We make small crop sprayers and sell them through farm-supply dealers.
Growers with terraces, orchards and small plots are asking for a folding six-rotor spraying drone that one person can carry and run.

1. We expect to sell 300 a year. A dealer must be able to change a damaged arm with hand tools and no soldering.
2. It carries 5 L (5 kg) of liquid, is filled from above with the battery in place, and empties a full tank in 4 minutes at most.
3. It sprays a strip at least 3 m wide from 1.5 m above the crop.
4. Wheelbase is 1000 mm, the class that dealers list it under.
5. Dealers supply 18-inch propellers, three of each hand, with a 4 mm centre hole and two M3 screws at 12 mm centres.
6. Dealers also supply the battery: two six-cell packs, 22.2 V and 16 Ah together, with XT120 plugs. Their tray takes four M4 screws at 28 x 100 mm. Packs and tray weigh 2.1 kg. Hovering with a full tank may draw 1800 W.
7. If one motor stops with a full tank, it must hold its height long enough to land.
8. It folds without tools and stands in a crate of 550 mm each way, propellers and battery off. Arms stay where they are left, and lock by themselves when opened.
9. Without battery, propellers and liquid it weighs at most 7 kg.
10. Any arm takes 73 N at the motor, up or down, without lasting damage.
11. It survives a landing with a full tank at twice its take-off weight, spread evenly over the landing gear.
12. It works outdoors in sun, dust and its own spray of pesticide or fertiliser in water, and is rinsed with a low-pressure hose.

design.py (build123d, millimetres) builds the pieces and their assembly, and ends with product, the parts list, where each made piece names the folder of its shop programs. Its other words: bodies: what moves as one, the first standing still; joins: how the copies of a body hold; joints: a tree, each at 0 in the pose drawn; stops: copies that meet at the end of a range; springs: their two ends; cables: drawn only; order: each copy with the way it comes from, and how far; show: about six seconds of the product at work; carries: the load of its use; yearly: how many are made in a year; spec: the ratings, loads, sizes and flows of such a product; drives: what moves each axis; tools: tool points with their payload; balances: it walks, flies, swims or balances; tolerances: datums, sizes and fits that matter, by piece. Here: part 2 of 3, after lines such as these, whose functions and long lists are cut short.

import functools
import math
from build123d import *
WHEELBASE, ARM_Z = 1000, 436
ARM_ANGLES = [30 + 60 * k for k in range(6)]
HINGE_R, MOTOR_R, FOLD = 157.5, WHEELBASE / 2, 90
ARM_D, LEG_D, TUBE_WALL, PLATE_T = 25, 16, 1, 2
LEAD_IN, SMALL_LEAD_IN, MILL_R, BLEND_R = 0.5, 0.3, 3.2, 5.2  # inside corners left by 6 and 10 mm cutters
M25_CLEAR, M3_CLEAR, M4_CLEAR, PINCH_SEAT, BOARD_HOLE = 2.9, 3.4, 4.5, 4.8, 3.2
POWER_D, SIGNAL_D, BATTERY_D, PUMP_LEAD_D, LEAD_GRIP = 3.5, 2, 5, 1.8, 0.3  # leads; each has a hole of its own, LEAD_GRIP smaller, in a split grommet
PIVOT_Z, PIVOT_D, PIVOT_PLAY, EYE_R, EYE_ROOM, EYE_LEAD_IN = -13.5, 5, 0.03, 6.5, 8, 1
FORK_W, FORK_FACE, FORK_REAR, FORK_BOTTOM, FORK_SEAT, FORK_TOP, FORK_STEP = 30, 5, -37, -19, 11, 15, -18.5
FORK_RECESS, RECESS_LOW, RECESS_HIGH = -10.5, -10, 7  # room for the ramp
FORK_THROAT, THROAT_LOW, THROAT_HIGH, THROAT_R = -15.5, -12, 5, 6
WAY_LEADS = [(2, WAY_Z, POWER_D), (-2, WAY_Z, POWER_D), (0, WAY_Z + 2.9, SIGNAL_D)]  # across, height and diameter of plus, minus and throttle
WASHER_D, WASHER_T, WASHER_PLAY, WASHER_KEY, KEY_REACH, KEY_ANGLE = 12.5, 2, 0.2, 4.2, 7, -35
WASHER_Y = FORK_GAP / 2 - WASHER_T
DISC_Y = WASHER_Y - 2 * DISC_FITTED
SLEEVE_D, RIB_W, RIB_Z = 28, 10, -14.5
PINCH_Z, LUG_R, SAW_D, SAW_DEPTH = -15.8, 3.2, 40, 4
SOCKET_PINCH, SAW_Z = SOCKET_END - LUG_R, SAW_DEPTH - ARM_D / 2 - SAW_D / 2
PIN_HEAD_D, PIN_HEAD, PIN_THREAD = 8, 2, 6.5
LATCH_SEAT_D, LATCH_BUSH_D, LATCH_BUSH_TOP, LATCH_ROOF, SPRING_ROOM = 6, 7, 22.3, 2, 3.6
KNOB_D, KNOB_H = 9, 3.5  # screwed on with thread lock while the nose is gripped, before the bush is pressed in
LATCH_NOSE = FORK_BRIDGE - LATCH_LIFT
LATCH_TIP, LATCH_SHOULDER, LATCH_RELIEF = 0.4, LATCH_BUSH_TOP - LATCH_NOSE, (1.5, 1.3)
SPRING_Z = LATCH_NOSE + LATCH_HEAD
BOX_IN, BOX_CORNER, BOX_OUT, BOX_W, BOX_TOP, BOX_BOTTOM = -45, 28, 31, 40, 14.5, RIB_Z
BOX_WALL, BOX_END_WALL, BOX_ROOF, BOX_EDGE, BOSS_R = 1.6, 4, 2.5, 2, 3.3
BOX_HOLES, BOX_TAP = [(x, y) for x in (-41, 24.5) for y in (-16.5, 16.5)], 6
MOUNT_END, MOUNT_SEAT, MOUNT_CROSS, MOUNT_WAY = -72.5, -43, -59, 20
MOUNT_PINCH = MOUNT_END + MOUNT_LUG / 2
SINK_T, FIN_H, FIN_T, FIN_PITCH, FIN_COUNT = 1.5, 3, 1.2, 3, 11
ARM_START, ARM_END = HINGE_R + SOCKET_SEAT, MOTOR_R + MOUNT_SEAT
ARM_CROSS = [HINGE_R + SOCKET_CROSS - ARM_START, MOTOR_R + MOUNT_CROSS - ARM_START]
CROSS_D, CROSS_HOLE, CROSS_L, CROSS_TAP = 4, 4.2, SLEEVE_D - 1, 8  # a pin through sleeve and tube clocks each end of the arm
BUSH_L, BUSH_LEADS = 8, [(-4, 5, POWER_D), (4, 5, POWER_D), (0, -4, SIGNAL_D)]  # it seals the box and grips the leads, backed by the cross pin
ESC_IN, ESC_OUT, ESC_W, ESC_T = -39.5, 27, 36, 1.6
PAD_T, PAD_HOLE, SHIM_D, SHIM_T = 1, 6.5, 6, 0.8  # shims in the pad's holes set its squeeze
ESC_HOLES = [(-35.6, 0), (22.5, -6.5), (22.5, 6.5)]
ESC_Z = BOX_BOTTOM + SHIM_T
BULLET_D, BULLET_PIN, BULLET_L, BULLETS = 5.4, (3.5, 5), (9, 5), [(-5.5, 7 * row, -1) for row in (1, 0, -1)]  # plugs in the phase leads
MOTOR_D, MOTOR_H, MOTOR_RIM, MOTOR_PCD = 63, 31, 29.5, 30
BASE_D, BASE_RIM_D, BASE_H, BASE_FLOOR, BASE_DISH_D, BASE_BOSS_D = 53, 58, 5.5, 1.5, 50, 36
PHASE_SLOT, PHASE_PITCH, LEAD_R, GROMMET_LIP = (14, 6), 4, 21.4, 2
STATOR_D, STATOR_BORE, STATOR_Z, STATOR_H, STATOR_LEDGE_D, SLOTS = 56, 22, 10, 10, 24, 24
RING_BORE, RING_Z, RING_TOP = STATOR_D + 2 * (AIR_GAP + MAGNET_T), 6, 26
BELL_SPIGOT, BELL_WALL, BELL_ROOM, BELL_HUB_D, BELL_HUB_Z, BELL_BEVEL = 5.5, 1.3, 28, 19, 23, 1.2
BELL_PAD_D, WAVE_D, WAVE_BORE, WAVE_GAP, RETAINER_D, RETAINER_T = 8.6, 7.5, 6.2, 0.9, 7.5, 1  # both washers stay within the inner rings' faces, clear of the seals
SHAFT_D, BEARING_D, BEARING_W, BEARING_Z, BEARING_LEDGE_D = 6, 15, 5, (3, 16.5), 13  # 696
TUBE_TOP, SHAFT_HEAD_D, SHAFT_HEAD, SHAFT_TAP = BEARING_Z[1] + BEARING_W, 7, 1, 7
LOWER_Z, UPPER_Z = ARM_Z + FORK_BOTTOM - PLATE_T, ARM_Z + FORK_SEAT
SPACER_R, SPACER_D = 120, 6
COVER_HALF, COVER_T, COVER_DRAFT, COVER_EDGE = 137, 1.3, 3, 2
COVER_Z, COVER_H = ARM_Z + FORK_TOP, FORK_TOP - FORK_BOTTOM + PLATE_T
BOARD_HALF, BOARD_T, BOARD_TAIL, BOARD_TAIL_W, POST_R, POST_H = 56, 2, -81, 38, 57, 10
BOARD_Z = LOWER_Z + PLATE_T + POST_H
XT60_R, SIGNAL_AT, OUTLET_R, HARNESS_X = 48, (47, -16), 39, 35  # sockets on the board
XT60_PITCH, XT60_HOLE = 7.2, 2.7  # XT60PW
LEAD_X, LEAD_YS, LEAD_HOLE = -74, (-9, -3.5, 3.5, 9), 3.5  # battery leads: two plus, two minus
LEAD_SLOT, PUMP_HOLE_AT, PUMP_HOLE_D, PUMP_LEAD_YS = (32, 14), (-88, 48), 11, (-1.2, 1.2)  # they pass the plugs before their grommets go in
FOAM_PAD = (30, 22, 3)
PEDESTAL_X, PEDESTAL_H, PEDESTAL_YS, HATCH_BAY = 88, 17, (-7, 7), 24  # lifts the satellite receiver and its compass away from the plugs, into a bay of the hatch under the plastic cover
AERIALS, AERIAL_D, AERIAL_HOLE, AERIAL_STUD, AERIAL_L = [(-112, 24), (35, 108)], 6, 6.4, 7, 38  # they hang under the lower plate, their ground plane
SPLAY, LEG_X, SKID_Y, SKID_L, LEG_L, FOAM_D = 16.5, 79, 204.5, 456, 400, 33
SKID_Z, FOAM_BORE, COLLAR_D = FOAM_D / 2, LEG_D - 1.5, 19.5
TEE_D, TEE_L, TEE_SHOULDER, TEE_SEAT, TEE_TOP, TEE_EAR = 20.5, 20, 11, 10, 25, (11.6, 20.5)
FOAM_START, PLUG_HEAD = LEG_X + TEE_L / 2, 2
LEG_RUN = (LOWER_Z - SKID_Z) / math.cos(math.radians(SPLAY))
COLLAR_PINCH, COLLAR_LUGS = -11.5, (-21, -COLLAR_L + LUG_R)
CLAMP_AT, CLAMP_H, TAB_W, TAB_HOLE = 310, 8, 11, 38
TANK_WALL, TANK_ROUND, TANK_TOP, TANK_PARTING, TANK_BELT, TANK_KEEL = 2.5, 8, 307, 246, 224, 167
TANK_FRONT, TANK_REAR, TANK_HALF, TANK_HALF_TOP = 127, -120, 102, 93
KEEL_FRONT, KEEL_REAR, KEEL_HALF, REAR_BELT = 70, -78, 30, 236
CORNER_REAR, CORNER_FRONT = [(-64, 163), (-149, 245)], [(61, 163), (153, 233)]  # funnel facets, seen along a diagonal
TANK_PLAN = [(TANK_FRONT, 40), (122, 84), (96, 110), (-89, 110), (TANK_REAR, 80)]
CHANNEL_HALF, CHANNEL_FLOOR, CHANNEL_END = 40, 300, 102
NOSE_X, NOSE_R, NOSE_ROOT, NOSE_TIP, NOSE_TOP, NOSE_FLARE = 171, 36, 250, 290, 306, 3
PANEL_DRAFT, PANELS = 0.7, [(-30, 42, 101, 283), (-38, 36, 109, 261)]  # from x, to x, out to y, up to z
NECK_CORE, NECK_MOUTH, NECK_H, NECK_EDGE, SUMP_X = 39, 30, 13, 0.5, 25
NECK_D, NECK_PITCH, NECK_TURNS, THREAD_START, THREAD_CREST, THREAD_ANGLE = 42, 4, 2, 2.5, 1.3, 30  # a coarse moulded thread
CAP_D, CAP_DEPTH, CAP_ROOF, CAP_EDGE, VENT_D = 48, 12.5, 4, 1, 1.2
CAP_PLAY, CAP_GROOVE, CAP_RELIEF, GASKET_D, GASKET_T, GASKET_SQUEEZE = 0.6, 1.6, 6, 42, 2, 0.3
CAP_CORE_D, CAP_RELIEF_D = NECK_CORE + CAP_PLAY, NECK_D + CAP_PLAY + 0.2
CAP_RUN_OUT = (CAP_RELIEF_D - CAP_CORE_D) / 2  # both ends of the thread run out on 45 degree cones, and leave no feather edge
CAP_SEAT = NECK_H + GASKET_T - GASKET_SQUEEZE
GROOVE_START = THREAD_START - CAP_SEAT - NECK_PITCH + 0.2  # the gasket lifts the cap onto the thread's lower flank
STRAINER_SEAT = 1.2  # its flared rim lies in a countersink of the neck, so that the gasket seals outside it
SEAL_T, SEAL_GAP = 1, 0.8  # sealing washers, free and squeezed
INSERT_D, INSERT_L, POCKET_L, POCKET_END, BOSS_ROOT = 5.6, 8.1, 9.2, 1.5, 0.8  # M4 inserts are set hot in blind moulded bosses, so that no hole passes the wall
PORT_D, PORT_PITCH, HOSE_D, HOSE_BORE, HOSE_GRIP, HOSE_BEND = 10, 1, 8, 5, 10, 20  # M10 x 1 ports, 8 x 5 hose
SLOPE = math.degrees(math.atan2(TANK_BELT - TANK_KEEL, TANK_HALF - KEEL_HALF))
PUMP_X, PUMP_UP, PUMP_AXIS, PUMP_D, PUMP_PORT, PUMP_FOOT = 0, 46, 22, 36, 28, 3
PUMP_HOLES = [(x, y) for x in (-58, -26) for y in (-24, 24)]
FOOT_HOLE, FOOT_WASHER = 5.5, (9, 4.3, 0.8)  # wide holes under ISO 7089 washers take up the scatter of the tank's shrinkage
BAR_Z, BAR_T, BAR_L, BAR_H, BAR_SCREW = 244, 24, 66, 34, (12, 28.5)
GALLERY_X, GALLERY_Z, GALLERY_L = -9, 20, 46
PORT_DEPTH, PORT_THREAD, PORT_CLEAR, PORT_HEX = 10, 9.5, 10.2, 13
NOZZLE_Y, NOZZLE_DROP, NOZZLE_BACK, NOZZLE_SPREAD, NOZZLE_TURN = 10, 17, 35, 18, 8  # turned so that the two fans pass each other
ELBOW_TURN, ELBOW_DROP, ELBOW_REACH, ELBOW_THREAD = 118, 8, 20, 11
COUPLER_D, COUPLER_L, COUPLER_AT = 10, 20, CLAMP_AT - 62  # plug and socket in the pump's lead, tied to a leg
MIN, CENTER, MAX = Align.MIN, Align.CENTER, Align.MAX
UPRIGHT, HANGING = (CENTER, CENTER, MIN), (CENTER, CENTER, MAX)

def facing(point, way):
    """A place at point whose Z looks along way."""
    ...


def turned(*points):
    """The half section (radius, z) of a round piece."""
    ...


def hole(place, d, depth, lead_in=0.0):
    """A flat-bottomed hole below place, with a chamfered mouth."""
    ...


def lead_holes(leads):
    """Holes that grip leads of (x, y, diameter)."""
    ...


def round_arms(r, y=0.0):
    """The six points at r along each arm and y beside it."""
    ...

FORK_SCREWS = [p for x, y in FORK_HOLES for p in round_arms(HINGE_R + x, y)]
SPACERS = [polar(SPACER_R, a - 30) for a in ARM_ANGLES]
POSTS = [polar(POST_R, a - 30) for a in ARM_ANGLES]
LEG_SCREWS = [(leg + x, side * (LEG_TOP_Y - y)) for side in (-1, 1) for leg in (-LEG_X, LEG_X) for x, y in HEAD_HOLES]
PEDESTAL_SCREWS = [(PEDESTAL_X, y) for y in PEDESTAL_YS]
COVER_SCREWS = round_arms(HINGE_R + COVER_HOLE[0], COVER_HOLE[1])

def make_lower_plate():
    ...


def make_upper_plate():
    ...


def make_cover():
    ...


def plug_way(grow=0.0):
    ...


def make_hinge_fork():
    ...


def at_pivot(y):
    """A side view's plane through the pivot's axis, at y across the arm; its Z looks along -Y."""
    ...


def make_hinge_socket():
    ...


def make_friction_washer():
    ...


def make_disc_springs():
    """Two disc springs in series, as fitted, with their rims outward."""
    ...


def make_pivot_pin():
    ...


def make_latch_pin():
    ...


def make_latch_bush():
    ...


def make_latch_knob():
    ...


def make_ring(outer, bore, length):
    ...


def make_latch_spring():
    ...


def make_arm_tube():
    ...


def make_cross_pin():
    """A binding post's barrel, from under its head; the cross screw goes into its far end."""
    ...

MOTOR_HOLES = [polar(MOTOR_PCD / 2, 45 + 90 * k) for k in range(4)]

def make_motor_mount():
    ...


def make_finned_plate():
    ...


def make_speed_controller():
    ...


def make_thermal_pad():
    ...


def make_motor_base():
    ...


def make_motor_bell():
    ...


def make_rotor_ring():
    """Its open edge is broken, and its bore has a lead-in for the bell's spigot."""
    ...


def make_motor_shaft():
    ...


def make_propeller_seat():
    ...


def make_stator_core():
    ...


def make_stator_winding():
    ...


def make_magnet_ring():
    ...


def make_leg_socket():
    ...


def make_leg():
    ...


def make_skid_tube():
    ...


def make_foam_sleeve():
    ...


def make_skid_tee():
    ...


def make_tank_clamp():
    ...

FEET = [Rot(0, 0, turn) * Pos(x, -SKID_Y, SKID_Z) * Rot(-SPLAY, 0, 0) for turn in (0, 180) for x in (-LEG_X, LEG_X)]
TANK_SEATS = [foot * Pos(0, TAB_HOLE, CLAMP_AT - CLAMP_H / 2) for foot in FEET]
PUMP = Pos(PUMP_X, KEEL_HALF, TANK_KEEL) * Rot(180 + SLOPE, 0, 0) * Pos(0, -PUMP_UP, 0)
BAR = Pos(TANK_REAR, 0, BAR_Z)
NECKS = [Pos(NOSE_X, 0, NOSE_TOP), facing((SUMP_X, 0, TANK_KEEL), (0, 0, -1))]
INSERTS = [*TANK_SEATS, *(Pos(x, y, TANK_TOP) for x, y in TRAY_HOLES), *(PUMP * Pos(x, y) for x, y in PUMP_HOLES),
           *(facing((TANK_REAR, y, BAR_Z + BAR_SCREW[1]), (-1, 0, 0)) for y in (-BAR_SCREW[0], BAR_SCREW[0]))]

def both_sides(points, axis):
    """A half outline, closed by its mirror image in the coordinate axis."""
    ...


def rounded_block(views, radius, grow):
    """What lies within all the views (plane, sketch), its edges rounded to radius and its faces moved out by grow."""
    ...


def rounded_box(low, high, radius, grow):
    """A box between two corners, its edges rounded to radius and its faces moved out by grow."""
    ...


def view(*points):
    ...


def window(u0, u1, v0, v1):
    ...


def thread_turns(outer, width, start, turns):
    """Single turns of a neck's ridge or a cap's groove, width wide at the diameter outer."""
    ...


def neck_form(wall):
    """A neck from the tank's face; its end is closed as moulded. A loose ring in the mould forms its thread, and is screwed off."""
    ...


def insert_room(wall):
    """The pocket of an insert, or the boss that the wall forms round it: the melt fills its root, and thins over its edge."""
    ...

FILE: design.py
@functools.cache
def tank_form(wall):
    """The tank's outside (wall 0), or the room within that wall."""
    rise = math.tan(math.radians(SLOPE))
    corners = view(*CORNER_FRONT, (CORNER_FRONT[1][0] + 20, 400), (CORNER_REAR[1][0] - 20, 400), *reversed(CORNER_REAR))
    with BuildSketch() as nose_plan:
        with BuildLine():
            Polyline(*both_sides([(NOSE_X, NOSE_R), (TANK_FRONT + NOSE_FLARE, NOSE_R), (TANK_FRONT + NOSE_FLARE - 12, NOSE_R + 12), (100, NOSE_R + 12)], 1))
            CenterArc((NOSE_X, 0), NOSE_R, -90, 180)
        make_face()
    with BuildPart() as tank:
        add(rounded_block([(Plane.XY, view(*both_sides(TANK_PLAN, 1))),
                           (Plane.XZ, view((KEEL_REAR, TANK_KEEL), (KEEL_FRONT, TANK_KEEL), (TANK_FRONT + 3, TANK_BELT), (TANK_FRONT + 3, TANK_TOP),
                                           (TANK_REAR - 3, TANK_TOP), (TANK_REAR - 3, REAR_BELT))),
                           (Plane.YZ, view(*both_sides([(KEEL_HALF, TANK_KEEL), (TANK_HALF, TANK_BELT), (TANK_HALF, TANK_PARTING), (TANK_HALF_TOP, TANK_TOP)], 0))),
                           *((Plane.XZ.rotated((0, 0, turn)), corners) for turn in (-45, 45))],
                          TANK_ROUND, -wall))
        add(rounded_block([(Plane.XY, nose_plan.sketch),
                           (Plane.XZ, view((105, NOSE_ROOT), (NOSE_X + NOSE_R + 5, NOSE_TIP), (NOSE_X + NOSE_R + 5, NOSE_TOP), (105, NOSE_TOP)))],
                          6, -wall))
        for x0, x1, out, top in PANELS:
            foot, flare = TANK_BELT + 3 + abs(out - TANK_HALF) * rise, 14 * PANEL_DRAFT
            plan = view(*both_sides([(x0 - flare, out - 14), (x0 + flare, out + 14), (x1 - flare, out + 14), (x1 + flare, out - 14)], 1))
            end = view(*both_sides([(out - 14, foot - 10 * rise), (out, foot + 4 * rise), (out, top), (out - 14, top + flare)], 0))
            add(rounded_block([(Plane.XY, plan), (Plane.YZ, end)], 5, -wall))
        add(rounded_block([(Plane.XY, window(TANK_REAR - 30, CHANNEL_END, -CHANNEL_HALF - 20, CHANNEL_HALF + 20)),
                           (Plane.YZ, view(*both_sides([(CHANNEL_HALF - 4, CHANNEL_FLOOR), (CHANNEL_HALF + 16, CHANNEL_FLOOR + 30)], 0)))],
                          6, wall), mode=Mode.SUBTRACT)
        notch = rounded_box((-13, -30, 0), (13, 13, 30), 5, wall)
        for scallop in (Location(), Pos(0, -10, 0) * Rot(50, 0, 0)):
            add([seat * scallop * notch for seat in TANK_SEATS], mode=Mode.SUBTRACT)
        add([place * neck_form(wall) for place in NECKS])
        add([place * insert_room(wall) for place in INSERTS], mode=Mode.SUBTRACT)
    return tank.part


def make_tank():
    with BuildPart() as tank:
        add(tank_form(0))
        add(tank_form(TANK_WALL), mode=Mode.SUBTRACT)
        add([hole(place * Pos(0, 0, NECK_H), NECK_MOUTH, TANK_WALL + 1, sunk) for place, sunk in zip(NECKS, (STRAINER_SEAT, 0))], mode=Mode.SUBTRACT)
    return tank.part


def make_cap(centre_hole):
    """A screw cap, mouth down, from the underside of its roof; the gasket lies in the thread's relief."""
    r, neck, relief = CAP_D / 2, CAP_CORE_D / 2, CAP_RELIEF_D / 2
    with BuildPart() as cap:
        revolve(turned((centre_hole / 2, 0), (relief, 0), (relief, CAP_RUN_OUT - CAP_RELIEF), (neck, -CAP_RELIEF), (neck, CAP_RUN_OUT - CAP_DEPTH), (relief, -CAP_DEPTH),
                       (r - LEAD_IN, -CAP_DEPTH), (r, LEAD_IN - CAP_DEPTH), (r, CAP_ROOF - CAP_EDGE), (r - CAP_EDGE, CAP_ROOF), (centre_hole / 2, CAP_ROOF)), Axis.Z)
        for turn in thread_turns(NECK_D + CAP_PLAY, CAP_GROOVE, GROOVE_START, NECK_TURNS + 1):
            add(turn, mode=Mode.SUBTRACT)
    return cap.part


def make_filler_cap():
    return make_cap(VENT_D)


def make_outlet_cap():
    return make_cap(PORT_CLEAR)


def make_cap_gasket():
    return make_ring(GASKET_D, NECK_MOUTH, GASKET_T)


BAR_INLET = facing((GALLERY_X, BAR_L / 2, GALLERY_Z), (0, 1, 0))
BAR_PORTS = [Pos(GALLERY_X, side * NOZZLE_Y, GALLERY_Z) * Rot(0, NOZZLE_BACK, 0) * Rot(side * NOZZLE_SPREAD, 0, 0) * Pos(0, 0, -NOZZLE_DROP) for side in (-1, 1)]


def make_spray_bar():
    with BuildPart() as bar:
        Box(BAR_T, BAR_L, BAR_H, align=(MAX, CENTER, MIN))
        add([hole(BAR_INLET, HOSE_BORE, GALLERY_L), hole(BAR_INLET, PORT_D, PORT_DEPTH)], mode=Mode.SUBTRACT)
        for side, port in zip((-1, 1), BAR_PORTS):
            split(bisect_by=Plane(port))
            add([hole(port * Rot(180, 0, 0), d, depth) for d, depth in ((HOSE_BORE, NOZZLE_DROP), (PORT_D, PORT_DEPTH))], mode=Mode.SUBTRACT)
            add(hole(facing((-BAR_T, side * BAR_SCREW[0], BAR_SCREW[1]), (-1, 0, 0)), FOOT_HOLE, BAR_T), mode=Mode.SUBTRACT)
    return bar.part


# ---------------------------------------------------------------- boards and electronics
def board_outline():
    with BuildSketch() as outline:
        RegularPolygon(BOARD_HALF, 6, major_radius=False, rotation=0)
        Rectangle(-BOARD_TAIL, BOARD_TAIL_W, align=(MAX, CENTER))
        fillet(outline.vertices(), 3)
        with Locations(*POSTS):
            Circle(BOARD_HOLE / 2, mode=Mode.SUBTRACT)
    return outline.sketch


def make_distribution_board():
    with BuildPart() as board:
        extrude(board_outline(), BOARD_T)
        for d, points in ((LEAD_HOLE, [(LEAD_X, y) for y in LEAD_YS]), (XT60_HOLE, round_arms(XT60_R, XT60_PITCH / 2) + round_arms(XT60_R, -XT60_PITCH / 2))):
            with Locations(*points):
                Cylinder(d / 2, 3 * BOARD_T, mode=Mode.SUBTRACT)
    return board.part


def make_case(length, width, height, ports=()):
    """A bought module in its case; ports are (side, width) recesses for its plugs."""
    with BuildPart() as case:
        with BuildSketch():
            RectangleRounded(length, width, 3)
        extrude(amount=height)
        chamfer(case.edges().group_by(Axis.Z)[-1], 0.8)
        for side, across in ports:
            with Locations((side * length / 2, 0, height / 2)):
                Box(4, across, 6, mode=Mode.SUBTRACT)
    return case.part


def make_satellite_receiver():
    with BuildPart() as puck:
        Cylinder(22, 13, align=UPRIGHT)
        fillet(puck.edges().group_by(Axis.Z)[-1], 4)
    return puck.part


def make_pedestal():
    with BuildPart() as pedestal:
        revolve(turned((0, 0), (11, 0), (11, PEDESTAL_H - 7), (19, PEDESTAL_H - 2), (19, PEDESTAL_H), (0, PEDESTAL_H)), Axis.Z)
        add([hole(facing((0, y, 0), (0, 0, -1)), 3, 8) for y in PEDESTAL_YS], mode=Mode.SUBTRACT)
    return pedestal.part


def make_aerial():
    """A quarter-wave stub on a bulkhead stud, from the face that bears on the plate."""
    with BuildPart() as aerial:
        revolve(turned((0, AERIAL_STUD), (AERIAL_D / 2, AERIAL_STUD), (AERIAL_D / 2, 0), (4, 0), (2.5, 1 - AERIAL_L), (1.5, -AERIAL_L), (0, -AERIAL_L)), Axis.Z)
        with BuildSketch():
            RegularPolygon(4.5, 6, major_radius=False)
        extrude(amount=-4)
    return aerial.part


def make_pump_regulator():
    with BuildPart() as regulator:
        Box(47, 34, 24, align=UPRIGHT)
        fillet(regulator.edges().filter_by(Axis.Z), 1.5)
        with BuildSketch():
            RectangleRounded(66, 14, 3)
            with GridLocations(62, 0, 2, 1):
                SlotOverall(12, 3.5, mode=Mode.SUBTRACT)
        extrude(amount=2)
    return regulator.part


def make_foam_pad():
    with BuildPart() as pad:
        with BuildSketch():
            RectangleRounded(*FOAM_PAD[:2], 2)
        extrude(amount=FOAM_PAD[2])
    return pad.part


def keyed(width, height, key):
    """The face of an XT connector: two corners of one end are cut off, so that it mates one way only."""
    with BuildSketch() as face:
        Rectangle(width, height)
        chamfer(face.vertices().group_by(Axis.X)[-1], key)
    return face.sketch


def make_motor_socket():
    with BuildPart() as socket:
        extrude(keyed(15.6, 8.2, 2.4), 8)
        extrude(Plane.XY.offset(8) * keyed(13.4, 6, 1.7), 7.4)
        for x in (-XT60_PITCH / 2, XT60_PITCH / 2):
            add(hole(Pos(x, 0, 15.4), 3.6, 8), mode=Mode.SUBTRACT)
    return socket.part


def make_power_plug(width, height, length, hood, pitch, pin):
    """A male XT plug from its mouth along Z, with the hood over its solder cups."""
    with BuildPart() as plug:
        extrude(keyed(width, height, 0.29 * height), length)
        with BuildSketch(Plane.XY.offset(length)):
            RectangleRounded(width, height, 0.3 * height)
        with BuildSketch(Plane.XY.offset(length + hood)):
            RectangleRounded(width - 3, height - 1.5, 0.3 * height)
        loft()
        extrude(keyed(width - 2, height - 2, 0.29 * height - 0.6), length / 2, mode=Mode.SUBTRACT)
        with Locations((-pitch / 2, 0, 1), (pitch / 2, 0, 1)):
            Cylinder(pin / 2, length / 2, align=UPRIGHT)
    return plug.part


def make_signal_socket(pins):
    """JST XH, upright."""
    with BuildPart() as socket:
        Box(2.5 * pins + 2.4, 5.8, 7, align=UPRIGHT)
        with Locations((0, 0, 2)):
            Box(2.5 * pins + 0.9, 4.3, 5, align=UPRIGHT, mode=Mode.SUBTRACT)
            Box(1.6, 3, 5, align=(CENTER, MAX, MIN), mode=Mode.SUBTRACT)
    return socket.part


def make_signal_plug(pins):
    with BuildPart() as plug:
        with Locations((0, 0, 2)):
            Box(2.5 * pins + 0.8, 4.2, 7.5, align=UPRIGHT)
            Box(1.4, 2.8, 6, align=(CENTER, MAX, MIN))
    return plug.part


def make_grommet(length, width, leads):
    """A split rubber grommet for an opening of length x width in the lower plate."""
    with BuildPart() as grommet:
        for z, height, grow in ((-1.5, 1.5, 3), (0, PLATE_T, 0), (PLATE_T, 1.5, 3)):
            with BuildSketch(Plane.XY.offset(z)):
                SlotOverall(length + grow, width + grow, rotation=90) if length > width else Circle((width + grow) / 2)
                add(lead_holes(leads), mode=Mode.SUBTRACT)
            extrude(amount=height)
    return grommet.part


def make_harness_bush():
    with BuildPart() as bush:
        Cylinder(ARM_D / 2 - TUBE_WALL + 0.4, BUSH_L, align=UPRIGHT)
        extrude(lead_holes(BUSH_LEADS), BUSH_L, mode=Mode.SUBTRACT)
    return bush.part


def make_fork_grommet():
    with BuildPart() as grommet:
        extrude(plug_way(0.55) - lead_holes(WAY_LEADS), FORK_THROAT - FORK_RECESS)
    return grommet.part


def make_bullet(plug):
    """One half of a bullet connector in its sleeve, from the face where they meet."""
    with BuildPart() as half:
        Cylinder(BULLET_D / 2, BULLET_L[plug], align=HANGING if plug else UPRIGHT)
        Cylinder(BULLET_PIN[0] / 2, BULLET_PIN[1], align=UPRIGHT, mode=Mode.ADD if plug else Mode.SUBTRACT)
    return half.part


def make_coupler(plug):
    """One half of a sealed two-pole connector, from the face where they meet."""
    r = COUPLER_D / 2
    with BuildPart() as half:
        revolve(turned((0, 0), (r, 0), (r, COUPLER_L - 6), (r - 2, COUPLER_L), (0, COUPLER_L)), Axis.Z)
        with BuildSketch():
            Circle(3.5)
            with Locations((0, 3.5)):
                Rectangle(7, 1.2, mode=Mode.SUBTRACT)
        extrude(amount=-8 if plug else 8, mode=Mode.ADD if plug else Mode.SUBTRACT)
    return half.part


def make_cable_tie():
    """Round a leg and the connector beside it."""
    with BuildPart() as tie:
        with BuildSketch() as bundle:
            Circle(LEG_D / 2)
            with Locations(((LEG_D + COUPLER_D) / 2, 0)):
                Circle(COUPLER_D / 2)
            make_hull()
        with BuildSketch() as strap:
            add(offset(bundle.sketch, 1, mode=Mode.PRIVATE))
            with Locations((0, -LEG_D / 2 - 2)):
                Rectangle(5, 4)
        extrude(strap.sketch - bundle.sketch, 3.6)
    return tie.part


def make_motor_grommet():
    with BuildPart() as grommet:
        for height, grow in ((-1, 2), (BOX_ROOF + BASE_FLOOR + GROMMET_LIP, 0.7)):
            with BuildSketch():
                SlotOverall(PHASE_SLOT[0] + grow, PHASE_SLOT[1] + grow, rotation=90)
                add(lead_holes([(0, PHASE_PITCH * row, POWER_D) for row in (1, 0, -1)]), mode=Mode.SUBTRACT)
            extrude(amount=height)
    return grommet.part


# ---------------------------------------------------------------- bought parts of the spray system
def make_tank_insert():
    return make_ring(INSERT_D, 4, INSERT_L)


def make_strainer():
    r, flare = NECK_MOUTH / 2 - 0.3, STRAINER_SEAT - 0.2
    with BuildPart() as strainer:
        revolve(turned((r - 1, flare), (NECK_MOUTH / 2 + flare, flare), (r, -0.3), (r - 2, -26), (0, -26), (0, -25), (r - 3, -25)), Axis.Z)
        with BuildSketch(Plane.XY.offset(-8)):
            with PolarLocations(r - 1, 16):
                Rectangle(8, 1)
        extrude(amount=-20, mode=Mode.SUBTRACT)
    return strainer.part


def push_in(place):
    """The bore of a push-in socket whose mouth is at place."""
    return hole(place, HOSE_D, HOSE_GRIP, LEAD_IN)


def make_elbow_fitting():
    with BuildPart() as elbow:
        Cylinder(PORT_D / 2, ELBOW_THREAD, align=UPRIGHT)
        with BuildSketch():
            RegularPolygon(PORT_HEX / 2, 6, major_radius=False, rotation=30)
        extrude(amount=-ELBOW_DROP - 6)
        with Locations((0, 0, -ELBOW_DROP)):
            Cylinder(5.8, ELBOW_REACH, rotation=(0, 90, 0), align=UPRIGHT)
        add(hole(Pos(0, 0, ELBOW_THREAD), HOSE_BORE, ELBOW_THREAD + ELBOW_DROP + 3), mode=Mode.SUBTRACT)
        mouth = facing((ELBOW_REACH, 0, -ELBOW_DROP), (1, 0, 0))
        add([push_in(mouth), hole(mouth, HOSE_BORE - 0.2, ELBOW_REACH)], mode=Mode.SUBTRACT)
    return elbow.part


def make_straight_fitting():
    with BuildPart() as fitting:
        Cylinder(PORT_D / 2, PORT_THREAD, align=HANGING)
        with BuildSketch():
            RegularPolygon(PORT_HEX / 2, 6, major_radius=False)
        extrude(amount=7)
        Cylinder(5.8, 14, align=UPRIGHT)
        add([push_in(Pos(0, 0, 14)), hole(Pos(0, 0, 14), HOSE_BORE, 14 + PORT_THREAD)], mode=Mode.SUBTRACT)
    return fitting.part


def make_nozzle():
    with BuildPart() as nozzle:
        revolve(turned((2.5, PORT_THREAD), (5, PORT_THREAD), (5, 0), (6.5, 0), (6.5, -6), (5.5, -6), (5.5, -20), (9, -20), (9, -30), (4.5, -31), (4, -35), (0.6, -35),
                       (0.6, -33), (2.5, -30)), Axis.Z)
        with BuildSketch():
            RegularPolygon(6.6, 6, major_radius=False)
            Circle(4, mode=Mode.SUBTRACT)
        extrude(amount=-5)
        with BuildSketch(Plane.YZ):
            Polygon((-6, -35), (6, -35), (6, -34), (-6, -34), align=None)
        extrude(amount=0.4, both=True, mode=Mode.SUBTRACT)
    return nozzle.part


def make_pump_body():
    along = Plane.YZ.shift_origin((0, 0, PUMP_AXIS))
    with BuildPart() as pump:
        with BuildSketch():
            with Locations((-42, 0)):
                RectangleRounded(44, 58, 5)
            with Locations(*PUMP_HOLES):
                Circle(FOOT_HOLE / 2, mode=Mode.SUBTRACT)
        extrude(amount=PUMP_FOOT)
        with Locations((-42, 0, 0)):
            Box(40, 20, 10, align=UPRIGHT)
        with BuildSketch(along.offset(-72)):
            Circle(PUMP_D / 2 - 1)
        extrude(amount=54)
        with BuildSketch(along.offset(-18)):
            RectangleRounded(PUMP_D, PUMP_D, 9)
        extrude(amount=30)
        with Locations((0, 0, PUMP_AXIS)):
            Cylinder(6.5, 2 * PUMP_PORT, rotation=(90, 0, 0))
            Cylinder(HOSE_BORE / 2, 2 * PUMP_PORT, rotation=(90, 0, 0), mode=Mode.SUBTRACT)
        add([push_in(facing((0, side * PUMP_PORT, PUMP_AXIS), (0, side, 0))) for side in (-1, 1)], mode=Mode.SUBTRACT)
        add([hole(Location(along.offset(x)), d, depth) for x, d, depth in ((4, 22, 8), (-6, 20, 8), (-22, 23, 44), (-8, 4.1, 66))], mode=Mode.SUBTRACT)
    return pump.part


def make_pump_rotor():
    with BuildPart() as rotor:
        revolve(turned((0, -69.9), (2, -69.9), (2, -65.9), (5, -65.9), (5, -56), (11, -56), (11, -22.1), (2, -22.1), (2, -7), (0, -7)), Axis.Z)
        with Locations((1.2, 0, -10)):
            Cylinder(7.5, 5)
    return rotor.part


FILLER, OUTLET = (neck * Pos(0, 0, CAP_SEAT) for neck in NECKS)
ELBOW = Pos(SUMP_X, 0, OUTLET.position.Z - CAP_ROOF - SEAL_GAP) * Rot(0, 0, ELBOW_TURN)
BAR_FITTING = BAR * BAR_INLET * Pos(0, 0, SEAL_GAP)
NOZZLES = [BAR * port * Pos(0, 0, -SEAL_GAP) * Rot(0, 0, NOZZLE_TURN) for port in BAR_PORTS]
COUPLER = FEET[3] * Pos((LEG_D + COUPLER_D) / 2, 0, COUPLER_AT)
PUMP_FEET, BAR_FEET = [PUMP * Pos(*p, PUMP_FOOT) for p in PUMP_HOLES], [BAR * facing((-BAR_T, side * BAR_SCREW[0], BAR_SCREW[1]), (-1, 0, 0)) for side in (-1, 1)]
PUMP_IN, PUMP_OUT = (PUMP * facing((0, side * PUMP_PORT, PUMP_AXIS), (0, side, 0)) for side in (1, -1))


def hose_path(start, end, leave, arrive):
    """From the floor of one push-in socket to that of another; it bends leave behind the first and arrive before the second."""
    ends = [start * Pos(0, 0, -HOSE_GRIP), start * Pos(0, 0, leave), end * Pos(0, 0, arrive), end * Pos(0, 0, -HOSE_GRIP)]
    with BuildLine() as path:
        FilletPolyline(*(place.position for place in ends), radius=HOSE_BEND)
    return path.wire()


SUCTION = hose_path(ELBOW * facing((ELBOW_REACH, 0, -ELBOW_DROP), (1, 0, 0)), PUMP_IN, 14, 12)
PRESSURE = hose_path(PUMP_OUT, BAR_FITTING * Pos(0, 0, 14), 23, 70)


def make_hose(path):
    with BuildPart() as hose:
        for d, mode in ((HOSE_D, Mode.ADD), (HOSE_BORE, Mode.SUBTRACT)):
            with BuildSketch(Plane(origin=path @ 0, z_dir=path % 0)):
                Circle(d / 2)
            sweep(path=path, mode=mode)
    return hose.part


# ---------------------------------------------------------------- standard parts
def make_screw(d, length, head_d, head_h, key, button):
    r, head = d / 2, head_d / 2
    with BuildPart() as screw:
        with BuildSketch(Plane.XZ):
            with BuildLine():
                Polyline((0, head_h), (0, -length), (0.77 * r, -length), (r, 0.12 * d - length), (r, 0), (head, 0), (head, (0.15 if button else 0.9) * head_h))
                if button:
                    RadiusArc((head, 0.15 * head_h), (0.62 * key, head_h), -0.6 * head_d)
                else:
                    Line((head, 0.9 * head_h), (head - 0.1 * head_h, head_h))
                Line((0.62 * key if button else head - 0.1 * head_h, head_h), (0, head_h))
            make_face()
        revolve(axis=Axis.Z)
        with BuildSketch(Plane.XY.offset(head_h)):
            RegularPolygon(key / 2, 6, major_radius=False)
        extrude(amount=-0.58 * head_h, mode=Mode.SUBTRACT)
    return screw.part


def make_button_screw(d, length):  # ISO 7380
    return make_screw(d, length, *{3: (5.7, 1.65, 2), 4: (7.6, 2.2, 2.5)}[d], button=True)


def make_cap_screw(length):  # ISO 4762 M2.5
    return make_screw(2.5, length, 4.5, 2.5, 2, button=False)


def make_lock_nut(d):  # ISO 10511
    flats, hexagon_h, height = {3: (5.5, 2.4, 4), 4: (7, 3.2, 5)}[d]
    r = 0.47 * flats
    with BuildPart() as nut:
        with BuildSketch():
            RegularPolygon(flats / 2, 6, major_radius=False)
        extrude(amount=hexagon_h)
        revolve(turned((0, hexagon_h), (r, hexagon_h), (r, height - 0.6), (r - 0.4, height), (0, height)), Axis.Z)
        Cylinder(d / 2, 3 * height, mode=Mode.SUBTRACT)
    return nut.part


def make_thin_nut(d):  # ISO 4035
    flats, height = {6: (10, 3.2), 10: (16, 5)}[d]
    with BuildPart() as nut:
        with BuildSketch():
            RegularPolygon(flats / 2, 6, major_radius=False)
            Circle(d / 2, mode=Mode.SUBTRACT)
        extrude(amount=height)
    return nut.part


def make_skid_plug():
    r, bore = LEG_D / 2 - 0.3, LEG_D / 2 - TUBE_WALL
    with BuildPart() as plug:
        revolve(turned((0, PLUG_HEAD), (r - 0.8, PLUG_HEAD), (r, 1), (r, 0), (bore, 0), (bore, -9), (bore - 1, -10), (4.5, -10), (4.5, -1), (0, -1)), Axis.Z)
    return plug.part


# ---------------------------------------------------------------- places
ARMS = [Rot(0, 0, angle) * Pos(0, 0, ARM_Z) for angle in ARM_ANGLES]
HINGES = [arm * Pos(HINGE_R, 0, 0) for arm in ARMS]
TUBES = [arm * Location(Plane.YZ.offset(ARM_START)) * Rot(0, 0, 90) for arm in ARMS]
MOUNTS = [arm * Pos(MOTOR_R, 0, 0) for arm in ARMS]
MOTORS = [mount * Pos(0, 0, BOX_TOP) for mount in MOUNTS]
SKIDS = [facing((0, side * SKID_Y, SKID_Z), (1, 0, 0)) for side in (-1, 1)]
SKID_ENDS = [facing((0, side * SKID_Y, SKID_Z), (end, 0, 0)) for side in (-1, 1) for end in (-1, 1)]
UP, DOWN = (0, 0, 1), (0, 0, -1)
FLOOR_Z, BOARD_TOP = LOWER_Z + PLATE_T, BOARD_Z + BOARD_T
XT60 = [Rot(0, 0, angle) * Location(Plane(origin=(XT60_R, 0, BOARD_TOP + 4.1), x_dir=(0, -1, 0), z_dir=(1, 0, 0))) for angle in ARM_ANGLES]
SIGNALS = [Rot(0, 0, angle) * Pos(*SIGNAL_AT, BOARD_TOP) for angle in ARM_ANGLES]
OUTLETS = [Rot(0, 0, angle) * Pos(OUTLET_R, 0, BOARD_TOP) for angle in (300, 120)]  # power module, pump regulator
HARNESS = Pos(HARNESS_X, 0, BOARD_TOP) * Rot(0, 0, 90)
MODULES = {"controller": Pos(0, 0, BOARD_TOP) * Rot(0, 0, 90), "satellite": Pos(PEDESTAL_X, 0, FLOOR_Z + PEDESTAL_H) * Rot(0, 0, 90),
           **{name: Rot(0, 0, angle) * Pos(r, 0, FLOOR_Z) * Rot(0, 0, 90) for name, angle, r in (("power", 300, 84), ("radio", 60, 84), ("regulator", 120, 86))}}
ON_PAD = Pos(0, 0, FOAM_PAD[2])
BATTERY_PLUGS = [Pos(-73, -24, 303.5) * Rot(-7, 0, 0) * Rot(0, 0, 112), Pos(-64, 3.5, 303.5) * Rot(2, -6, 0) * Rot(0, 0, 80)]

if __name__ == "__main__":
    frame_screw, short_screw, long_screw, pinch_screw = make_button_screw(3, 8), make_button_screw(3, 6), make_button_screw(3, 10), make_cap_screw(RIB_W)
    plate_screw, pivot_nut, lock_nut, shim = make_cap_screw(6), make_lock_nut(4), make_lock_nut(3), make_ring(SHIM_D, BOARD_HOLE, SHIM_T)
    fork_grommet, motor_grommet, harness_bush, phase_socket, phase_plug = make_fork_grommet(), make_motor_grommet(), make_harness_bush(), make_bullet(False), make_bullet(True)
    port_seal, aerial, aerial_nut = make_ring(PORT_HEX, PORT_D, SEAL_T), make_aerial(), make_thin_nut(AERIAL_D)
    tank_screw, pump_screw, bar_screw = make_button_screw(4, 14), make_button_screw(4, 10), make_button_screw(4, 30)
    foot_washer, on_washer = make_ring(*FOOT_WASHER), Pos(0, 0, FOOT_WASHER[2])
    fork, socket, pivot_pin, friction_washer, disc_springs, cross_pin = make_hinge_fork(), make_hinge_socket(), make_pivot_pin(), make_friction_washer(), make_disc_springs(), make_cross_pin()
    latch_pin, latch_bush, latch_knob, latch_spring = make_latch_pin(), make_latch_bush(), make_latch_knob(), make_latch_spring()
    arm_tube, motor_mount, finned_plate, controller, thermal_pad = make_arm_tube(), make_motor_mount(), make_finned_plate(), make_speed_controller(), make_thermal_pad()
    base, bell, rotor_ring, shaft, seat = make_motor_base(), make_motor_bell(), make_rotor_ring(), make_motor_shaft(), make_propeller_seat()
    core, winding, magnets = make_stator_core(), make_stator_winding(), make_magnet_ring()
    washer, wave_washer = make_ring(RETAINER_D, 3.2, RETAINER_T), make_ring(WAVE_D, WAVE_BORE, WAVE_GAP)
    outer_ring, inner_ring = make_ring(BEARING_D, 9.3, BEARING_W), make_ring(8.9, SHAFT_D, BEARING_W)  # drawn plain: the seals leave the inner ring's faces bare up to about 7.9
    leg_socket, leg, tee, skid, sleeve, plug, clamp = make_leg_socket(), make_leg(), make_skid_tee(), make_skid_tube(), make_foam_sleeve(), make_skid_plug(), make_tank_clamp()
    spacer, post, foam_pad = make_ring(SPACER_D, 3, FORK_SEAT - FORK_BOTTOM), make_ring(SPACER_D, 3, POST_H), make_foam_pad()
    insert, gasket, nozzle = make_tank_insert(), make_cap_gasket(), make_nozzle()
    motor_socket, motor_plug, battery_plug = make_motor_socket(), make_power_plug(15.6, 8.2, 15.6, 6, XT60_PITCH, 3.5), make_power_plug(23, 12, 21, 9, 11, 5)
    socket_2, plug_2, socket_3, plug_3 = make_signal_socket(2), make_signal_plug(2), make_signal_socket(3), make_signal_plug(3)
    assembly = Compound(children=[
        Pos(0, 0, LOWER_Z) * make_lower_plate(),  # Lower plate-1

        Pos(0, 0, UPPER_Z) * make_upper_plate(),  # Upper plate-1
        Pos(0, 0, COVER_Z) * make_cover(),  # Cover-1
        *[Pos(*p, FLOOR_Z) * spacer for p in SPACERS],  # Spacer
        *[facing((*p, LOWER_Z), DOWN) * frame_screw for p in FORK_SCREWS + SPACERS],  # Frame screw with thread lock
        *[Pos(*p, UPPER_Z + PLATE_T) * frame_screw for p in FORK_SCREWS + SPACERS],  # Frame screw with thread lock
        *[Pos(*p, FLOOR_Z) * short_screw for p in LEG_SCREWS],  # Leg screw with thread lock
        *[Pos(*p, COVER_Z + COVER_T) * short_screw for p in COVER_SCREWS],  # Cover screw with nylon patch
        *[hinge * fork for hinge in HINGES],  # Hinge fork
        *[hinge * socket for hinge in HINGES],  # Hinge socket
        *[hinge * facing((0, side * DISC_Y, PIVOT_Z), (0, side, 0)) * disc_springs for hinge in HINGES for side in (-1, 1)],  # Pivot spring
        *[hinge * Location(at_pivot(y)) * friction_washer for hinge in HINGES for y in (-WASHER_Y, WASHER_Y + WASHER_T)],  # Friction washer
        *[hinge * Location(Plane.YZ.offset(FORK_RECESS)) * fork_grommet for hinge in HINGES],  # Fork grommet
        *[hinge * facing((0, -FORK_W / 2, PIVOT_Z), (0, -1, 0)) * pivot_pin for hinge in HINGES],  # Pivot pin
        *[hinge * facing((0, FORK_W / 2, PIVOT_Z), (0, 1, 0)) * pivot_nut for hinge in HINGES],  # Pivot lock nut
        *[hinge * Pos(0, 0, FORK_TOP) * latch_bush for hinge in HINGES],  # Latch bush
        *[hinge * Pos(0, 0, LATCH_NOSE) * latch_pin for hinge in HINGES],  # Latch pin
        *[hinge * Pos(0, 0, SPRING_Z) * latch_spring for hinge in HINGES],  # Latch spring
        *[hinge * Pos(0, 0, LATCH_BUSH_TOP) * latch_knob for hinge in HINGES],  # Latch knob
        *[tube * arm_tube for tube in TUBES],  # Arm tube
        *[mount * Location(Plane.YZ.offset(MOUNT_CROSS + CROSS_D / 2)) * harness_bush for mount in MOUNTS],  # Harness bush
        *[arm * facing((ARM_START + x, -SLEEVE_D / 2, 0), (0, -1, 0)) * cross_pin for arm in ARMS for x in ARM_CROSS],  # Cross pin
        *[arm * facing((ARM_START + x, SLEEVE_D / 2, 0), (0, 1, 0)) * short_screw for arm in ARMS for x in ARM_CROSS],  # Cross screw with thread lock
        *[arm * facing((x, RIB_W / 2, PINCH_Z), (0, 1, 0)) * pinch_screw for arm in ARMS for x in (HINGE_R + SOCKET_PINCH, MOTOR_R + MOUNT_PINCH)],  # Pinch screw with thread lock
        *[mount * motor_mount for mount in MOUNTS],  # Motor mount
        *[mount * Pos(0, 0, BOX_BOTTOM) * finned_plate for mount in MOUNTS],  # Finned plate
        *[mount * facing((*p, BOX_BOTTOM - SINK_T), DOWN) * plate_screw for mount in MOUNTS for p in BOX_HOLES],  # Plate screw with thread lock
        *[mount * Pos(0, 0, BOX_BOTTOM) * thermal_pad for mount in MOUNTS],  # Thermal pad
        *[mount * Pos(*p, BOX_BOTTOM) * shim for mount in MOUNTS for p in ESC_HOLES],  # Controller shim
        *[mount * Pos(0, 0, ESC_Z) * controller for mount in MOUNTS],  # Speed controller
        *[mount * facing((*p, BOX_BOTTOM - SINK_T), DOWN) * long_screw for mount in MOUNTS for p in ESC_HOLES],  # Controller screw
        *[mount * Pos(*p, ESC_Z + ESC_T) * lock_nut for mount in MOUNTS for p in ESC_HOLES],  # Controller lock nut
        *[mount * facing(p, (1, 0, 0)) * phase_socket for mount in MOUNTS for p in BULLETS],  # Phase socket
        *[mount * facing(p, (1, 0, 0)) * phase_plug for mount in MOUNTS for p in BULLETS],  # Phase plug
        *[motor * Pos(-LEAD_R, 0, -BOX_ROOF) * motor_grommet for motor in MOTORS],  # Motor grommet
        *[motor * facing((*p, -BOX_ROOF), DOWN) * frame_screw for motor in MOTORS for p in MOTOR_HOLES],  # Motor screw with thread lock
        *[motor * base for motor in MOTORS],  # Motor base
        *[motor * Pos(0, 0, STATOR_Z) * core for motor in MOTORS],  # Stator core
        *[motor * Pos(0, 0, STATOR_Z) * winding for motor in MOTORS],  # Stator winding
        *[motor * Pos(0, 0, z) * outer_ring for motor in MOTORS for z in BEARING_Z],  # Bearing outer ring with seals
        *[motor * Pos(0, 0, z) * inner_ring for motor in MOTORS for z in BEARING_Z],  # Bearing inner ring
        *[motor * shaft for motor in MOTORS],  # Motor shaft
        *[motor * bell for motor in MOTORS],  # Motor bell
        *[motor * Pos(0, 0, RING_Z) * rotor_ring for motor in MOTORS],  # Rotor ring
        *[motor * Pos(0, 0, RING_TOP - BELL_SPIGOT - STATOR_H - 1) * magnets for motor in MOTORS],  # Rotor magnets
        *[motor * Pos(0, 0, MOTOR_H) * seat for motor in MOTORS],  # Propeller seat
        *[motor * Pos(0, 0, TUBE_TOP) * wave_washer for motor in MOTORS],  # Wave washer
        *[motor * Pos(0, 0, BEARING_Z[0] - RETAINER_T) * washer for motor in MOTORS],  # Retaining washer
        *[motor * facing((0, 0, BEARING_Z[0] - RETAINER_T), DOWN) * short_screw for motor in MOTORS],  # Retaining screw with thread lock
        *[foot * Pos(0, 0, LEG_RUN) * leg_socket for foot in FEET],  # Leg socket
        *[foot * Pos(0, 0, TEE_SEAT) * leg for foot in FEET],  # Leg
        *[foot * tee for foot in FEET],  # Skid tee
        *[foot * Pos(0, 0, CLAMP_AT) * clamp for foot in FEET],  # Tank clamp
        *[foot * facing((RIB_W / 2, COLLAR_PINCH, z), (1, 0, 0)) * pinch_screw for foot in FEET for z in (LEG_RUN + COLLAR_LUGS[0], LEG_RUN + COLLAR_LUGS[1], CLAMP_AT)],  # Pinch screw with thread lock
        *[foot * facing((side * TEE_EAR[0], -RIB_W / 2, TEE_EAR[1]), (0, -1, 0)) * pinch_screw for foot in FEET for side in (-1, 1)],  # Pinch screw with thread lock
        *[place * Pos(0, 0, -SKID_L / 2) * skid for place in SKIDS],  # Skid tube
        *[end * Pos(0, 0, FOAM_START) * sleeve for end in SKID_ENDS],  # Foam sleeve
        *[end * Pos(0, 0, SKID_L / 2) * plug for end in SKID_ENDS],  # Skid plug
        Location() * make_tank(),  # Tank-1
        *[place * Pos(0, 0, -INSERT_L) * insert for place in INSERTS],  # Tank insert
        *[place * Pos(0, 0, CLAMP_H) * tank_screw for place in TANK_SEATS],  # Tank screw with nylon patch
        NECKS[0] * Pos(0, 0, NECK_H - STRAINER_SEAT) * make_strainer(),  # Strainer-1
        *[neck * Pos(0, 0, NECK_H) * gasket for neck in NECKS],  # Cap gasket
        FILLER * make_filler_cap(),  # Filler cap-1
        OUTLET * make_outlet_cap(),  # Outlet cap-1
        ELBOW * make_elbow_fitting(),  # Elbow fitting-1
        ELBOW * Pos(0, 0, SEAL_GAP + CAP_ROOF) * make_thin_nut(PORT_D),  # Elbow nut-1
        *[place * port_seal for place in (ELBOW, BAR_FITTING * Rot(180, 0, 0), *NOZZLES)],  # Port seal
        Location() * make_hose(SUCTION),  # Suction hose-1
        PUMP * make_pump_body(),  # Pump body-1
        PUMP * facing((0, 0, PUMP_AXIS), (1, 0, 0)) * make_pump_rotor(),  # Pump rotor-1
        *[foot * foot_washer for foot in PUMP_FEET + BAR_FEET],  # Foot washer
        *[foot * on_washer * pump_screw for foot in PUMP_FEET],  # Pump screw with nylon patch
        Location() * make_hose(PRESSURE),  # Pressure hose-1
        BAR_FITTING * make_straight_fitting(),  # Straight fitting-1
        BAR * make_spray_bar(),  # Spray bar-1
        *[foot * on_washer * bar_screw for foot in BAR_FEET],  # Bar screw with nylon patch
        *[place * nozzle for place in NOZZLES],  # Nozzle
        COUPLER * make_coupler(plug=False),  # Pump socket-1
        COUPLER * Rot(0, 180, 0) * make_coupler(plug=True),  # Pump plug-1
        FEET[3] * Pos(0, 0, COUPLER_AT + 9) * make_cable_tie(),  # Cable tie-1
        *[Pos(*p, FLOOR_Z) * post for p in POSTS],  # Board post
        *[place * short_screw for p in POSTS for place in (facing((*p, LOWER_Z), DOWN), Pos(*p, BOARD_TOP))],  # Post screw with thread lock
        Pos(0, 0, BOARD_Z) * make_distribution_board(),  # Distribution board-1
        *[place * motor_socket for place in XT60],  # Motor socket
        *[place * Pos(0, 0, 8) * motor_plug for place in XT60],  # Motor plug
        *[place * socket_3 for place in SIGNALS],  # Signal socket
        *[place * plug_3 for place in SIGNALS],  # Signal plug
        *[place * socket_2 for place in OUTLETS],  # Outlet socket
        *[place * plug_2 for place in OUTLETS],  # Outlet plug
        HARNESS * make_signal_socket(7),  # Harness socket-1
        HARNESS * make_signal_plug(7),  # Harness plug-1
        Pos(PEDESTAL_X, 0, FLOOR_Z) * make_pedestal(),  # Pedestal-1
        *[facing((*p, LOWER_Z), DOWN) * frame_screw for p in PEDESTAL_SCREWS],  # Pedestal screw with nylon patch
        *[Pos(*p, LOWER_Z) * aerial for p in AERIALS],  # Aerial
        *[Pos(*p, FLOOR_Z) * aerial_nut for p in AERIALS],  # Aerial nut
        *[place * foam_pad for place in MODULES.values()],  # Foam pad
        MODULES["controller"] * ON_PAD * make_case(54, 39, 14, [(-1, 28), (1, 28)]),  # Flight controller-1
        MODULES["satellite"] * ON_PAD * make_satellite_receiver(),  # Satellite receiver-1
        MODULES["power"] * ON_PAD * make_case(39, 28, 12),  # Power module-1
        MODULES["radio"] * ON_PAD * make_case(42, 26, 12, [(-1, 20)]),  # Radio receiver-1
        MODULES["regulator"] * ON_PAD * make_pump_regulator(),  # Pump regulator-1
        Pos(LEAD_X, 0, LOWER_Z) * make_grommet(*LEAD_SLOT, [(0, y, BATTERY_D) for y in LEAD_YS]),  # Battery grommet-1
        Pos(*PUMP_HOLE_AT, LOWER_Z) * make_grommet(PUMP_HOLE_D, PUMP_HOLE_D, [(0, y, PUMP_LEAD_D) for y in PUMP_LEAD_YS]),  # Pump grommet-1
        *[place * battery_plug for place in BATTERY_PLUGS],  # Battery plug
    ])


# ---------------------------------------------------------------- product
FRAME_SCREW, LEG_SCREW, POST_SCREW, CROSS_SCREW, PINCH_SCREW, PLATE_SCREW, MOTOR_SCREW, RETAINING_SCREW = (
    f"{job} screw with thread lock" for job in ("Frame", "Leg", "Post", "Cross", "Pinch", "Plate", "Motor", "Retaining"))
# In and on plastic a patch locks the screw: it comes out without turning its insert.
COVER_SCREW, PEDESTAL_SCREW, TANK_SCREW, PUMP_SCREW, BAR_BOLT = (f"{job} screw with nylon patch" for job in ("Cover", "Pedestal", "Tank", "Pump", "Bar"))
SIX, FOUR = range(1, 7), range(1, 5)
ANODISED, CARBON, BRIGHT, MILKY = "#161618 anodised", "#1b1b1e paint", "stainless steel", "#d6d6d4 plastic"


def copies(piece, first, count=None):
    """Copies 1 to first of a piece, or count copies from first on."""
    return [f"{piece}-{n}" for n in (range(1, first + 1) if count is None else range(first, first + count))]


def share(piece, k, each, before=0):
    """The k-th arm's or leg's copies of a piece that it has several of."""
    return copies(piece, before + (k - 1) * each + 1, each)


def point(place, *at):
    return [round(v, 3) for v in (place * Pos(*at)).position]


def way(place, *along):
    return [round(v, 5) for v in ((place * Pos(*along)).position - place.position).normalized()]


def thread(d, pitch, start, end, male=False):
    return {"male": male, "d": d, "pitch": pitch, "from": list(start), "to": list(end)}


def made(name, material, finish, **more):
    return {name: {"folder": name.lower().replace(" ", "_"), "material": material, "finish": finish, **more}}


def bought(name, what, finish=None, material=None, grams=None, **more):
    return {name: {"bought": what, **{k: v for k, v in (("finish", finish), ("material", material), ("grams", grams)) if v}, **more}}


STATOR = "wound brushless motor stator 56 x 10, 24 slots, 320 rpm/V, 22.2 V 750 W, sensorless"
PUMP_UNIT = "diaphragm pump with brushed motor and suppression capacitor, 12 V 25 W, 2 L/min 3.5 bar"
pieces = {
    **made("Lower plate", "aluminium 6061-T6", CARBON), **made("Upper plate", "aluminium 6061-T6", CARBON),
    **made("Cover", "ASA", "#202022 plastic"),
    **made("Hinge fork", "aluminium 6061-T6", ANODISED), **made("Hinge socket", "aluminium 6061-T6", ANODISED),
    **made("Latch pin", "alloy steel 42CrMo4", "nickel", threads=[thread(2, 0.4, (0, 0, LATCH_SHOULDER + LATCH_RELIEF[1]), (0, 0, LATCH_SHOULDER + KNOB_H), True)]),
    **made("Latch bush", "aluminium 7075-T6", ANODISED),
    **made("Latch knob", "aluminium 6061-T6", "#a8aaae anodised", threads=[thread(2, 0.4, (0, 0, 0), (0, 0, KNOB_H))]),
    **made("Latch spring", "stainless steel 304", BRIGHT),
    **made("Arm tube", "aluminium 6061-T6", CARBON), **made("Friction washer", "phenolic laminate", "#3a2a1e plastic"),
    **made("Motor mount", "aluminium 6061-T6", ANODISED),
    **made("Finned plate", "aluminium 6063-T6", ANODISED), **made("Thermal pad", "silicone", "grey rubber"),
    **made("Speed controller", "FR4", "green"),
    **made("Motor base", "aluminium 6061-T6", ANODISED), **made("Motor bell", "aluminium 6061-T6", ANODISED),
    **made("Rotor ring", "structural steel S355", "#161618 paint"), **made("Motor shaft", "stainless steel 303", BRIGHT),
    **made("Propeller seat", "brass C360", "brass"),
    **made("Leg socket", "aluminium 6061-T6", ANODISED), **made("Skid tee", "aluminium 6061-T6", ANODISED),
    **made("Tank clamp", "aluminium 6061-T6", ANODISED),
    **made("Leg", "aluminium 7075-T6", CARBON), **made("Skid tube", "aluminium 6061-T6", CARBON),
    **made("Foam sleeve", "foam", "#1e1e1e rubber"),
    **made("Tank", "HDPE", MILKY), **made("Filler cap", "HDPE", MILKY), **made("Outlet cap", "HDPE", MILKY),
    **made("Cap gasket", "rubber EPDM", "black rubber"), **made("Spray bar", "acetal (POM)", "black plastic"),
    **made("Distribution board", "FR4", "black plastic"), **made("Foam pad", "foam", "dark grey rubber"),
    **bought(FRAME_SCREW, "ISO7380 M3x8", BRIGHT), **bought(MOTOR_SCREW, "ISO7380 M3x8", BRIGHT), **bought(CROSS_SCREW, "ISO7380 M3x6", BRIGHT),
    **bought(LEG_SCREW, "ISO7380 M3x6", BRIGHT), **bought("Elbow nut", "ISO4035 M10x1", BRIGHT),
    **bought(COVER_SCREW, "ISO7380 M3x6", BRIGHT), **bought(POST_SCREW, "ISO7380 M3x6", BRIGHT), **bought(RETAINING_SCREW, "ISO7380 M3x6", BRIGHT),
    **bought(PINCH_SCREW, "ISO4762 M2.5x10", "blackened steel"), **bought(PLATE_SCREW, "ISO4762 M2.5x6", "blackened steel"),
    **bought("Controller screw", "ISO7380 M3x10", BRIGHT), **bought(TANK_SCREW, "ISO7380 M4x14", "blackened steel"),
    **bought(PUMP_SCREW, "ISO7380 M4x10", BRIGHT), **bought(BAR_BOLT, "ISO7380 M4x30", BRIGHT), **bought(PEDESTAL_SCREW, "ISO7380 M3x8", BRIGHT),
    **bought("Pivot lock nut", "ISO10511 M4", BRIGHT), **bought("Controller lock nut", "ISO10511 M3", BRIGHT), **bought("Aerial nut", "ISO4035 M6", BRIGHT),
    **bought("Foot washer", "ISO7089 M4", BRIGHT), **bought("Retaining washer", "turned washer 3.2 x 7.5 x 1", BRIGHT, "stainless steel 304", 0.29),
    **bought("Wave washer", "bearing preload wave washer 6.2 x 7.5 x 0.15, three waves, 1.1 free, 11 N at 0.9", BRIGHT, "stainless spring steel 301", 0.02),
    **bought("Bearing outer ring with seals", "BEARING 696", BRIGHT), **bought("Bearing inner ring", "BEARING 696", BRIGHT),  # stainless, a rubber seal on both sides
    **bought("Pivot pin", "low-head shoulder screw 5 x 30, M4, hardened 45 HRC and ground", BRIGHT, "stainless steel 420", 5.9,
             threads=[thread(4, 0.7, (0, 0, -FORK_W), (0, 0, -FORK_W - PIN_THREAD), True)]),
    **bought("Pivot spring", "two disc springs DIN 2093 A 12.5 x 6.2 x 0.7 in series, 2.0 free, 600 N at 1.6", BRIGHT, "stainless spring steel 301", 1),
    **bought("Cross pin", "binding post barrel 4 x 27, M3, hexagon socket", BRIGHT, "stainless steel 304", 2.5, threads=[thread(3, 0.5, (0, 0, -CROSS_L), (0, 0, CROSS_TAP - CROSS_L))]),
    **bought("Controller shim", "shim washer 3.2 x 6 x 0.8", BRIGHT, "stainless steel 304", 0.13),
    **bought("Spacer", "round aluminium standoff M3 x 30", ANODISED, "aluminium 6061-T6", 1.7, threads=[thread(3, 0.5, (0, 0, 0), (0, 0, FORK_SEAT - FORK_BOTTOM))]),
    **bought("Board post", "round aluminium standoff M3 x 10", ANODISED, "aluminium 6061-T6", 0.6, threads=[thread(3, 0.5, (0, 0, 0), (0, 0, POST_H))]),
    **bought("Stator core", STATOR, "dark grey paint", "electrical steel M270-35A", 101), **bought("Stator winding", STATOR, "copper", "copper", 45),
    **bought("Rotor magnets", "motor rotor magnet set, 28 arcs N45SH 5.5 x 1.5 x 11 in a spacing comb", "chrome", "steel", 19),
    **bought("Skid plug", "ribbed tube plug 16 x 1", "black rubber", "rubber EPDM", 1.5),
    **bought("Tank insert", "knurled heat-set insert M4, 6.3 x 8.1, for a 5.6 hole", "brass", "brass C360", 1.1, threads=[thread(4, 0.7, (0, 0, INSERT_L), (0, 0, 0))]),
    **bought("Port seal", "EPDM sealing washer 10 x 13 x 1", "black rubber", "rubber EPDM", 0.07),
    **bought("Strainer", "filler strainer basket 30 mm", "white plastic", "PP", 4),
    **bought("Elbow fitting", "push-in swivel bulkhead elbow M10 x 1 for 8 mm hose", "black plastic", "acetal (POM)", 9,
             threads=[thread(PORT_D, PORT_PITCH, (0, 0, 0), (0, 0, ELBOW_THREAD), True)]),
    **bought("Straight fitting", "push-in fitting M10 x 1 for 8 mm hose", "black plastic", "acetal (POM)", 6, threads=[thread(PORT_D, PORT_PITCH, (0, 0, 0), (0, 0, -PORT_THREAD), True)]),
    **bought("Nozzle", "flat fan nozzle 65-02 with drip stop, M10 x 1, 0.8 L/min at 3 bar", "black plastic", "acetal (POM)", 8, threads=[thread(PORT_D, PORT_PITCH, (0, 0, 0), (0, 0, PORT_THREAD), True)]),
    **bought("Suction hose", f"polyurethane hose 8 x 5, {math.ceil(SUCTION.length)} long", "clear", "TPU", 2.6, flexible=True),
    **bought("Pressure hose", f"polyurethane hose 8 x 5, {math.ceil(PRESSURE.length)} long", "clear", "TPU", 9, flexible=True),
    **bought("Pump body", PUMP_UNIT, "black plastic", "PA6-GF30", 190), **bought("Pump rotor", PUMP_UNIT, "steel", "steel", 70),
    **bought("Motor socket", "XT60PW-F socket, 30 A, 60 A peak", "#f2a81d plastic", "PA6", 3.5), **bought("Motor plug", "XT60H-M plug, 30 A, 60 A peak", "#f2a81d plastic", "PA6", 4),
    **bought("Battery plug", "XT120-M battery plug, 60 A, 120 A peak", "#f2a02a plastic", "PA6", 12),
    **bought("Phase socket", "3.5 mm bullet socket in a sleeve, 40 A", "black plastic", "brass C360", 0.7), **bought("Phase plug", "3.5 mm bullet plug in a sleeve, 40 A", "black plastic", "brass C360", 0.6),
    **bought("Aerial", "2.4 GHz stub aerial, M6 bulkhead, with coaxial lead and plug", "black plastic", "TPU", 5, threads=[thread(AERIAL_D, 1, (0, 0, 0), (0, 0, AERIAL_STUD), True)]),
    **bought("Pedestal", "GNSS pedestal, 17 high, two M3 inserts", "black plastic", "PA6", 10, threads=[thread(3, 0.5, (0, y, 0), (0, y, 8)) for y in PEDESTAL_YS]),
    **bought("Signal socket", "JST XH socket, 3 pins", "white plastic", "PA6", 0.3), **bought("Signal plug", "JST XH plug, 3 pins", "white plastic", "PA6", 0.3),
    **bought("Outlet socket", "JST XH socket, 2 pins, 3 A", "white plastic", "PA6", 0.2), **bought("Outlet plug", "JST XH plug, 2 pins, 3 A", "white plastic", "PA6", 0.2),
    **bought("Harness socket", "JST XH socket, 7 pins", "white plastic", "PA6", 0.6), **bought("Harness plug", "JST XH plug, 7 pins", "white plastic", "PA6", 0.6),
    **bought("Flight controller", "flight controller with gyroscopes, accelerometers and barometer, 5 V 2 W", "dark grey plastic", "ABS", 56),
    **bought("Satellite receiver", "GNSS receiver with compass, 5 V 0.5 W", "black plastic", "ABS", 30),
    **bought("Power module", "power module, 11 to 50 V in, 5 V 3 A out", "black plastic", "ABS", 35),
    **bought("Radio receiver", "2.4 GHz radio receiver with two aerial sockets, 5 V 0.5 W", "black plastic", "ABS", 16),
    **bought("Pump regulator", "pump regulator, 15 to 60 V in, 12 V 6 A out", "black plastic", "ABS", 72),
    **bought("Motor grommet", "split rubber sealing grommet 14 x 6, three holes", "black rubber", "rubber EPDM", 0.4),
    **bought("Fork grommet", "split rubber sealing grommet 18 x 10.5, three holes", "black rubber", "rubber EPDM", 0.9),
    **bought("Harness bush", "split rubber strain relief bush 23 x 8, three holes", "black rubber", "rubber EPDM", 3.7),
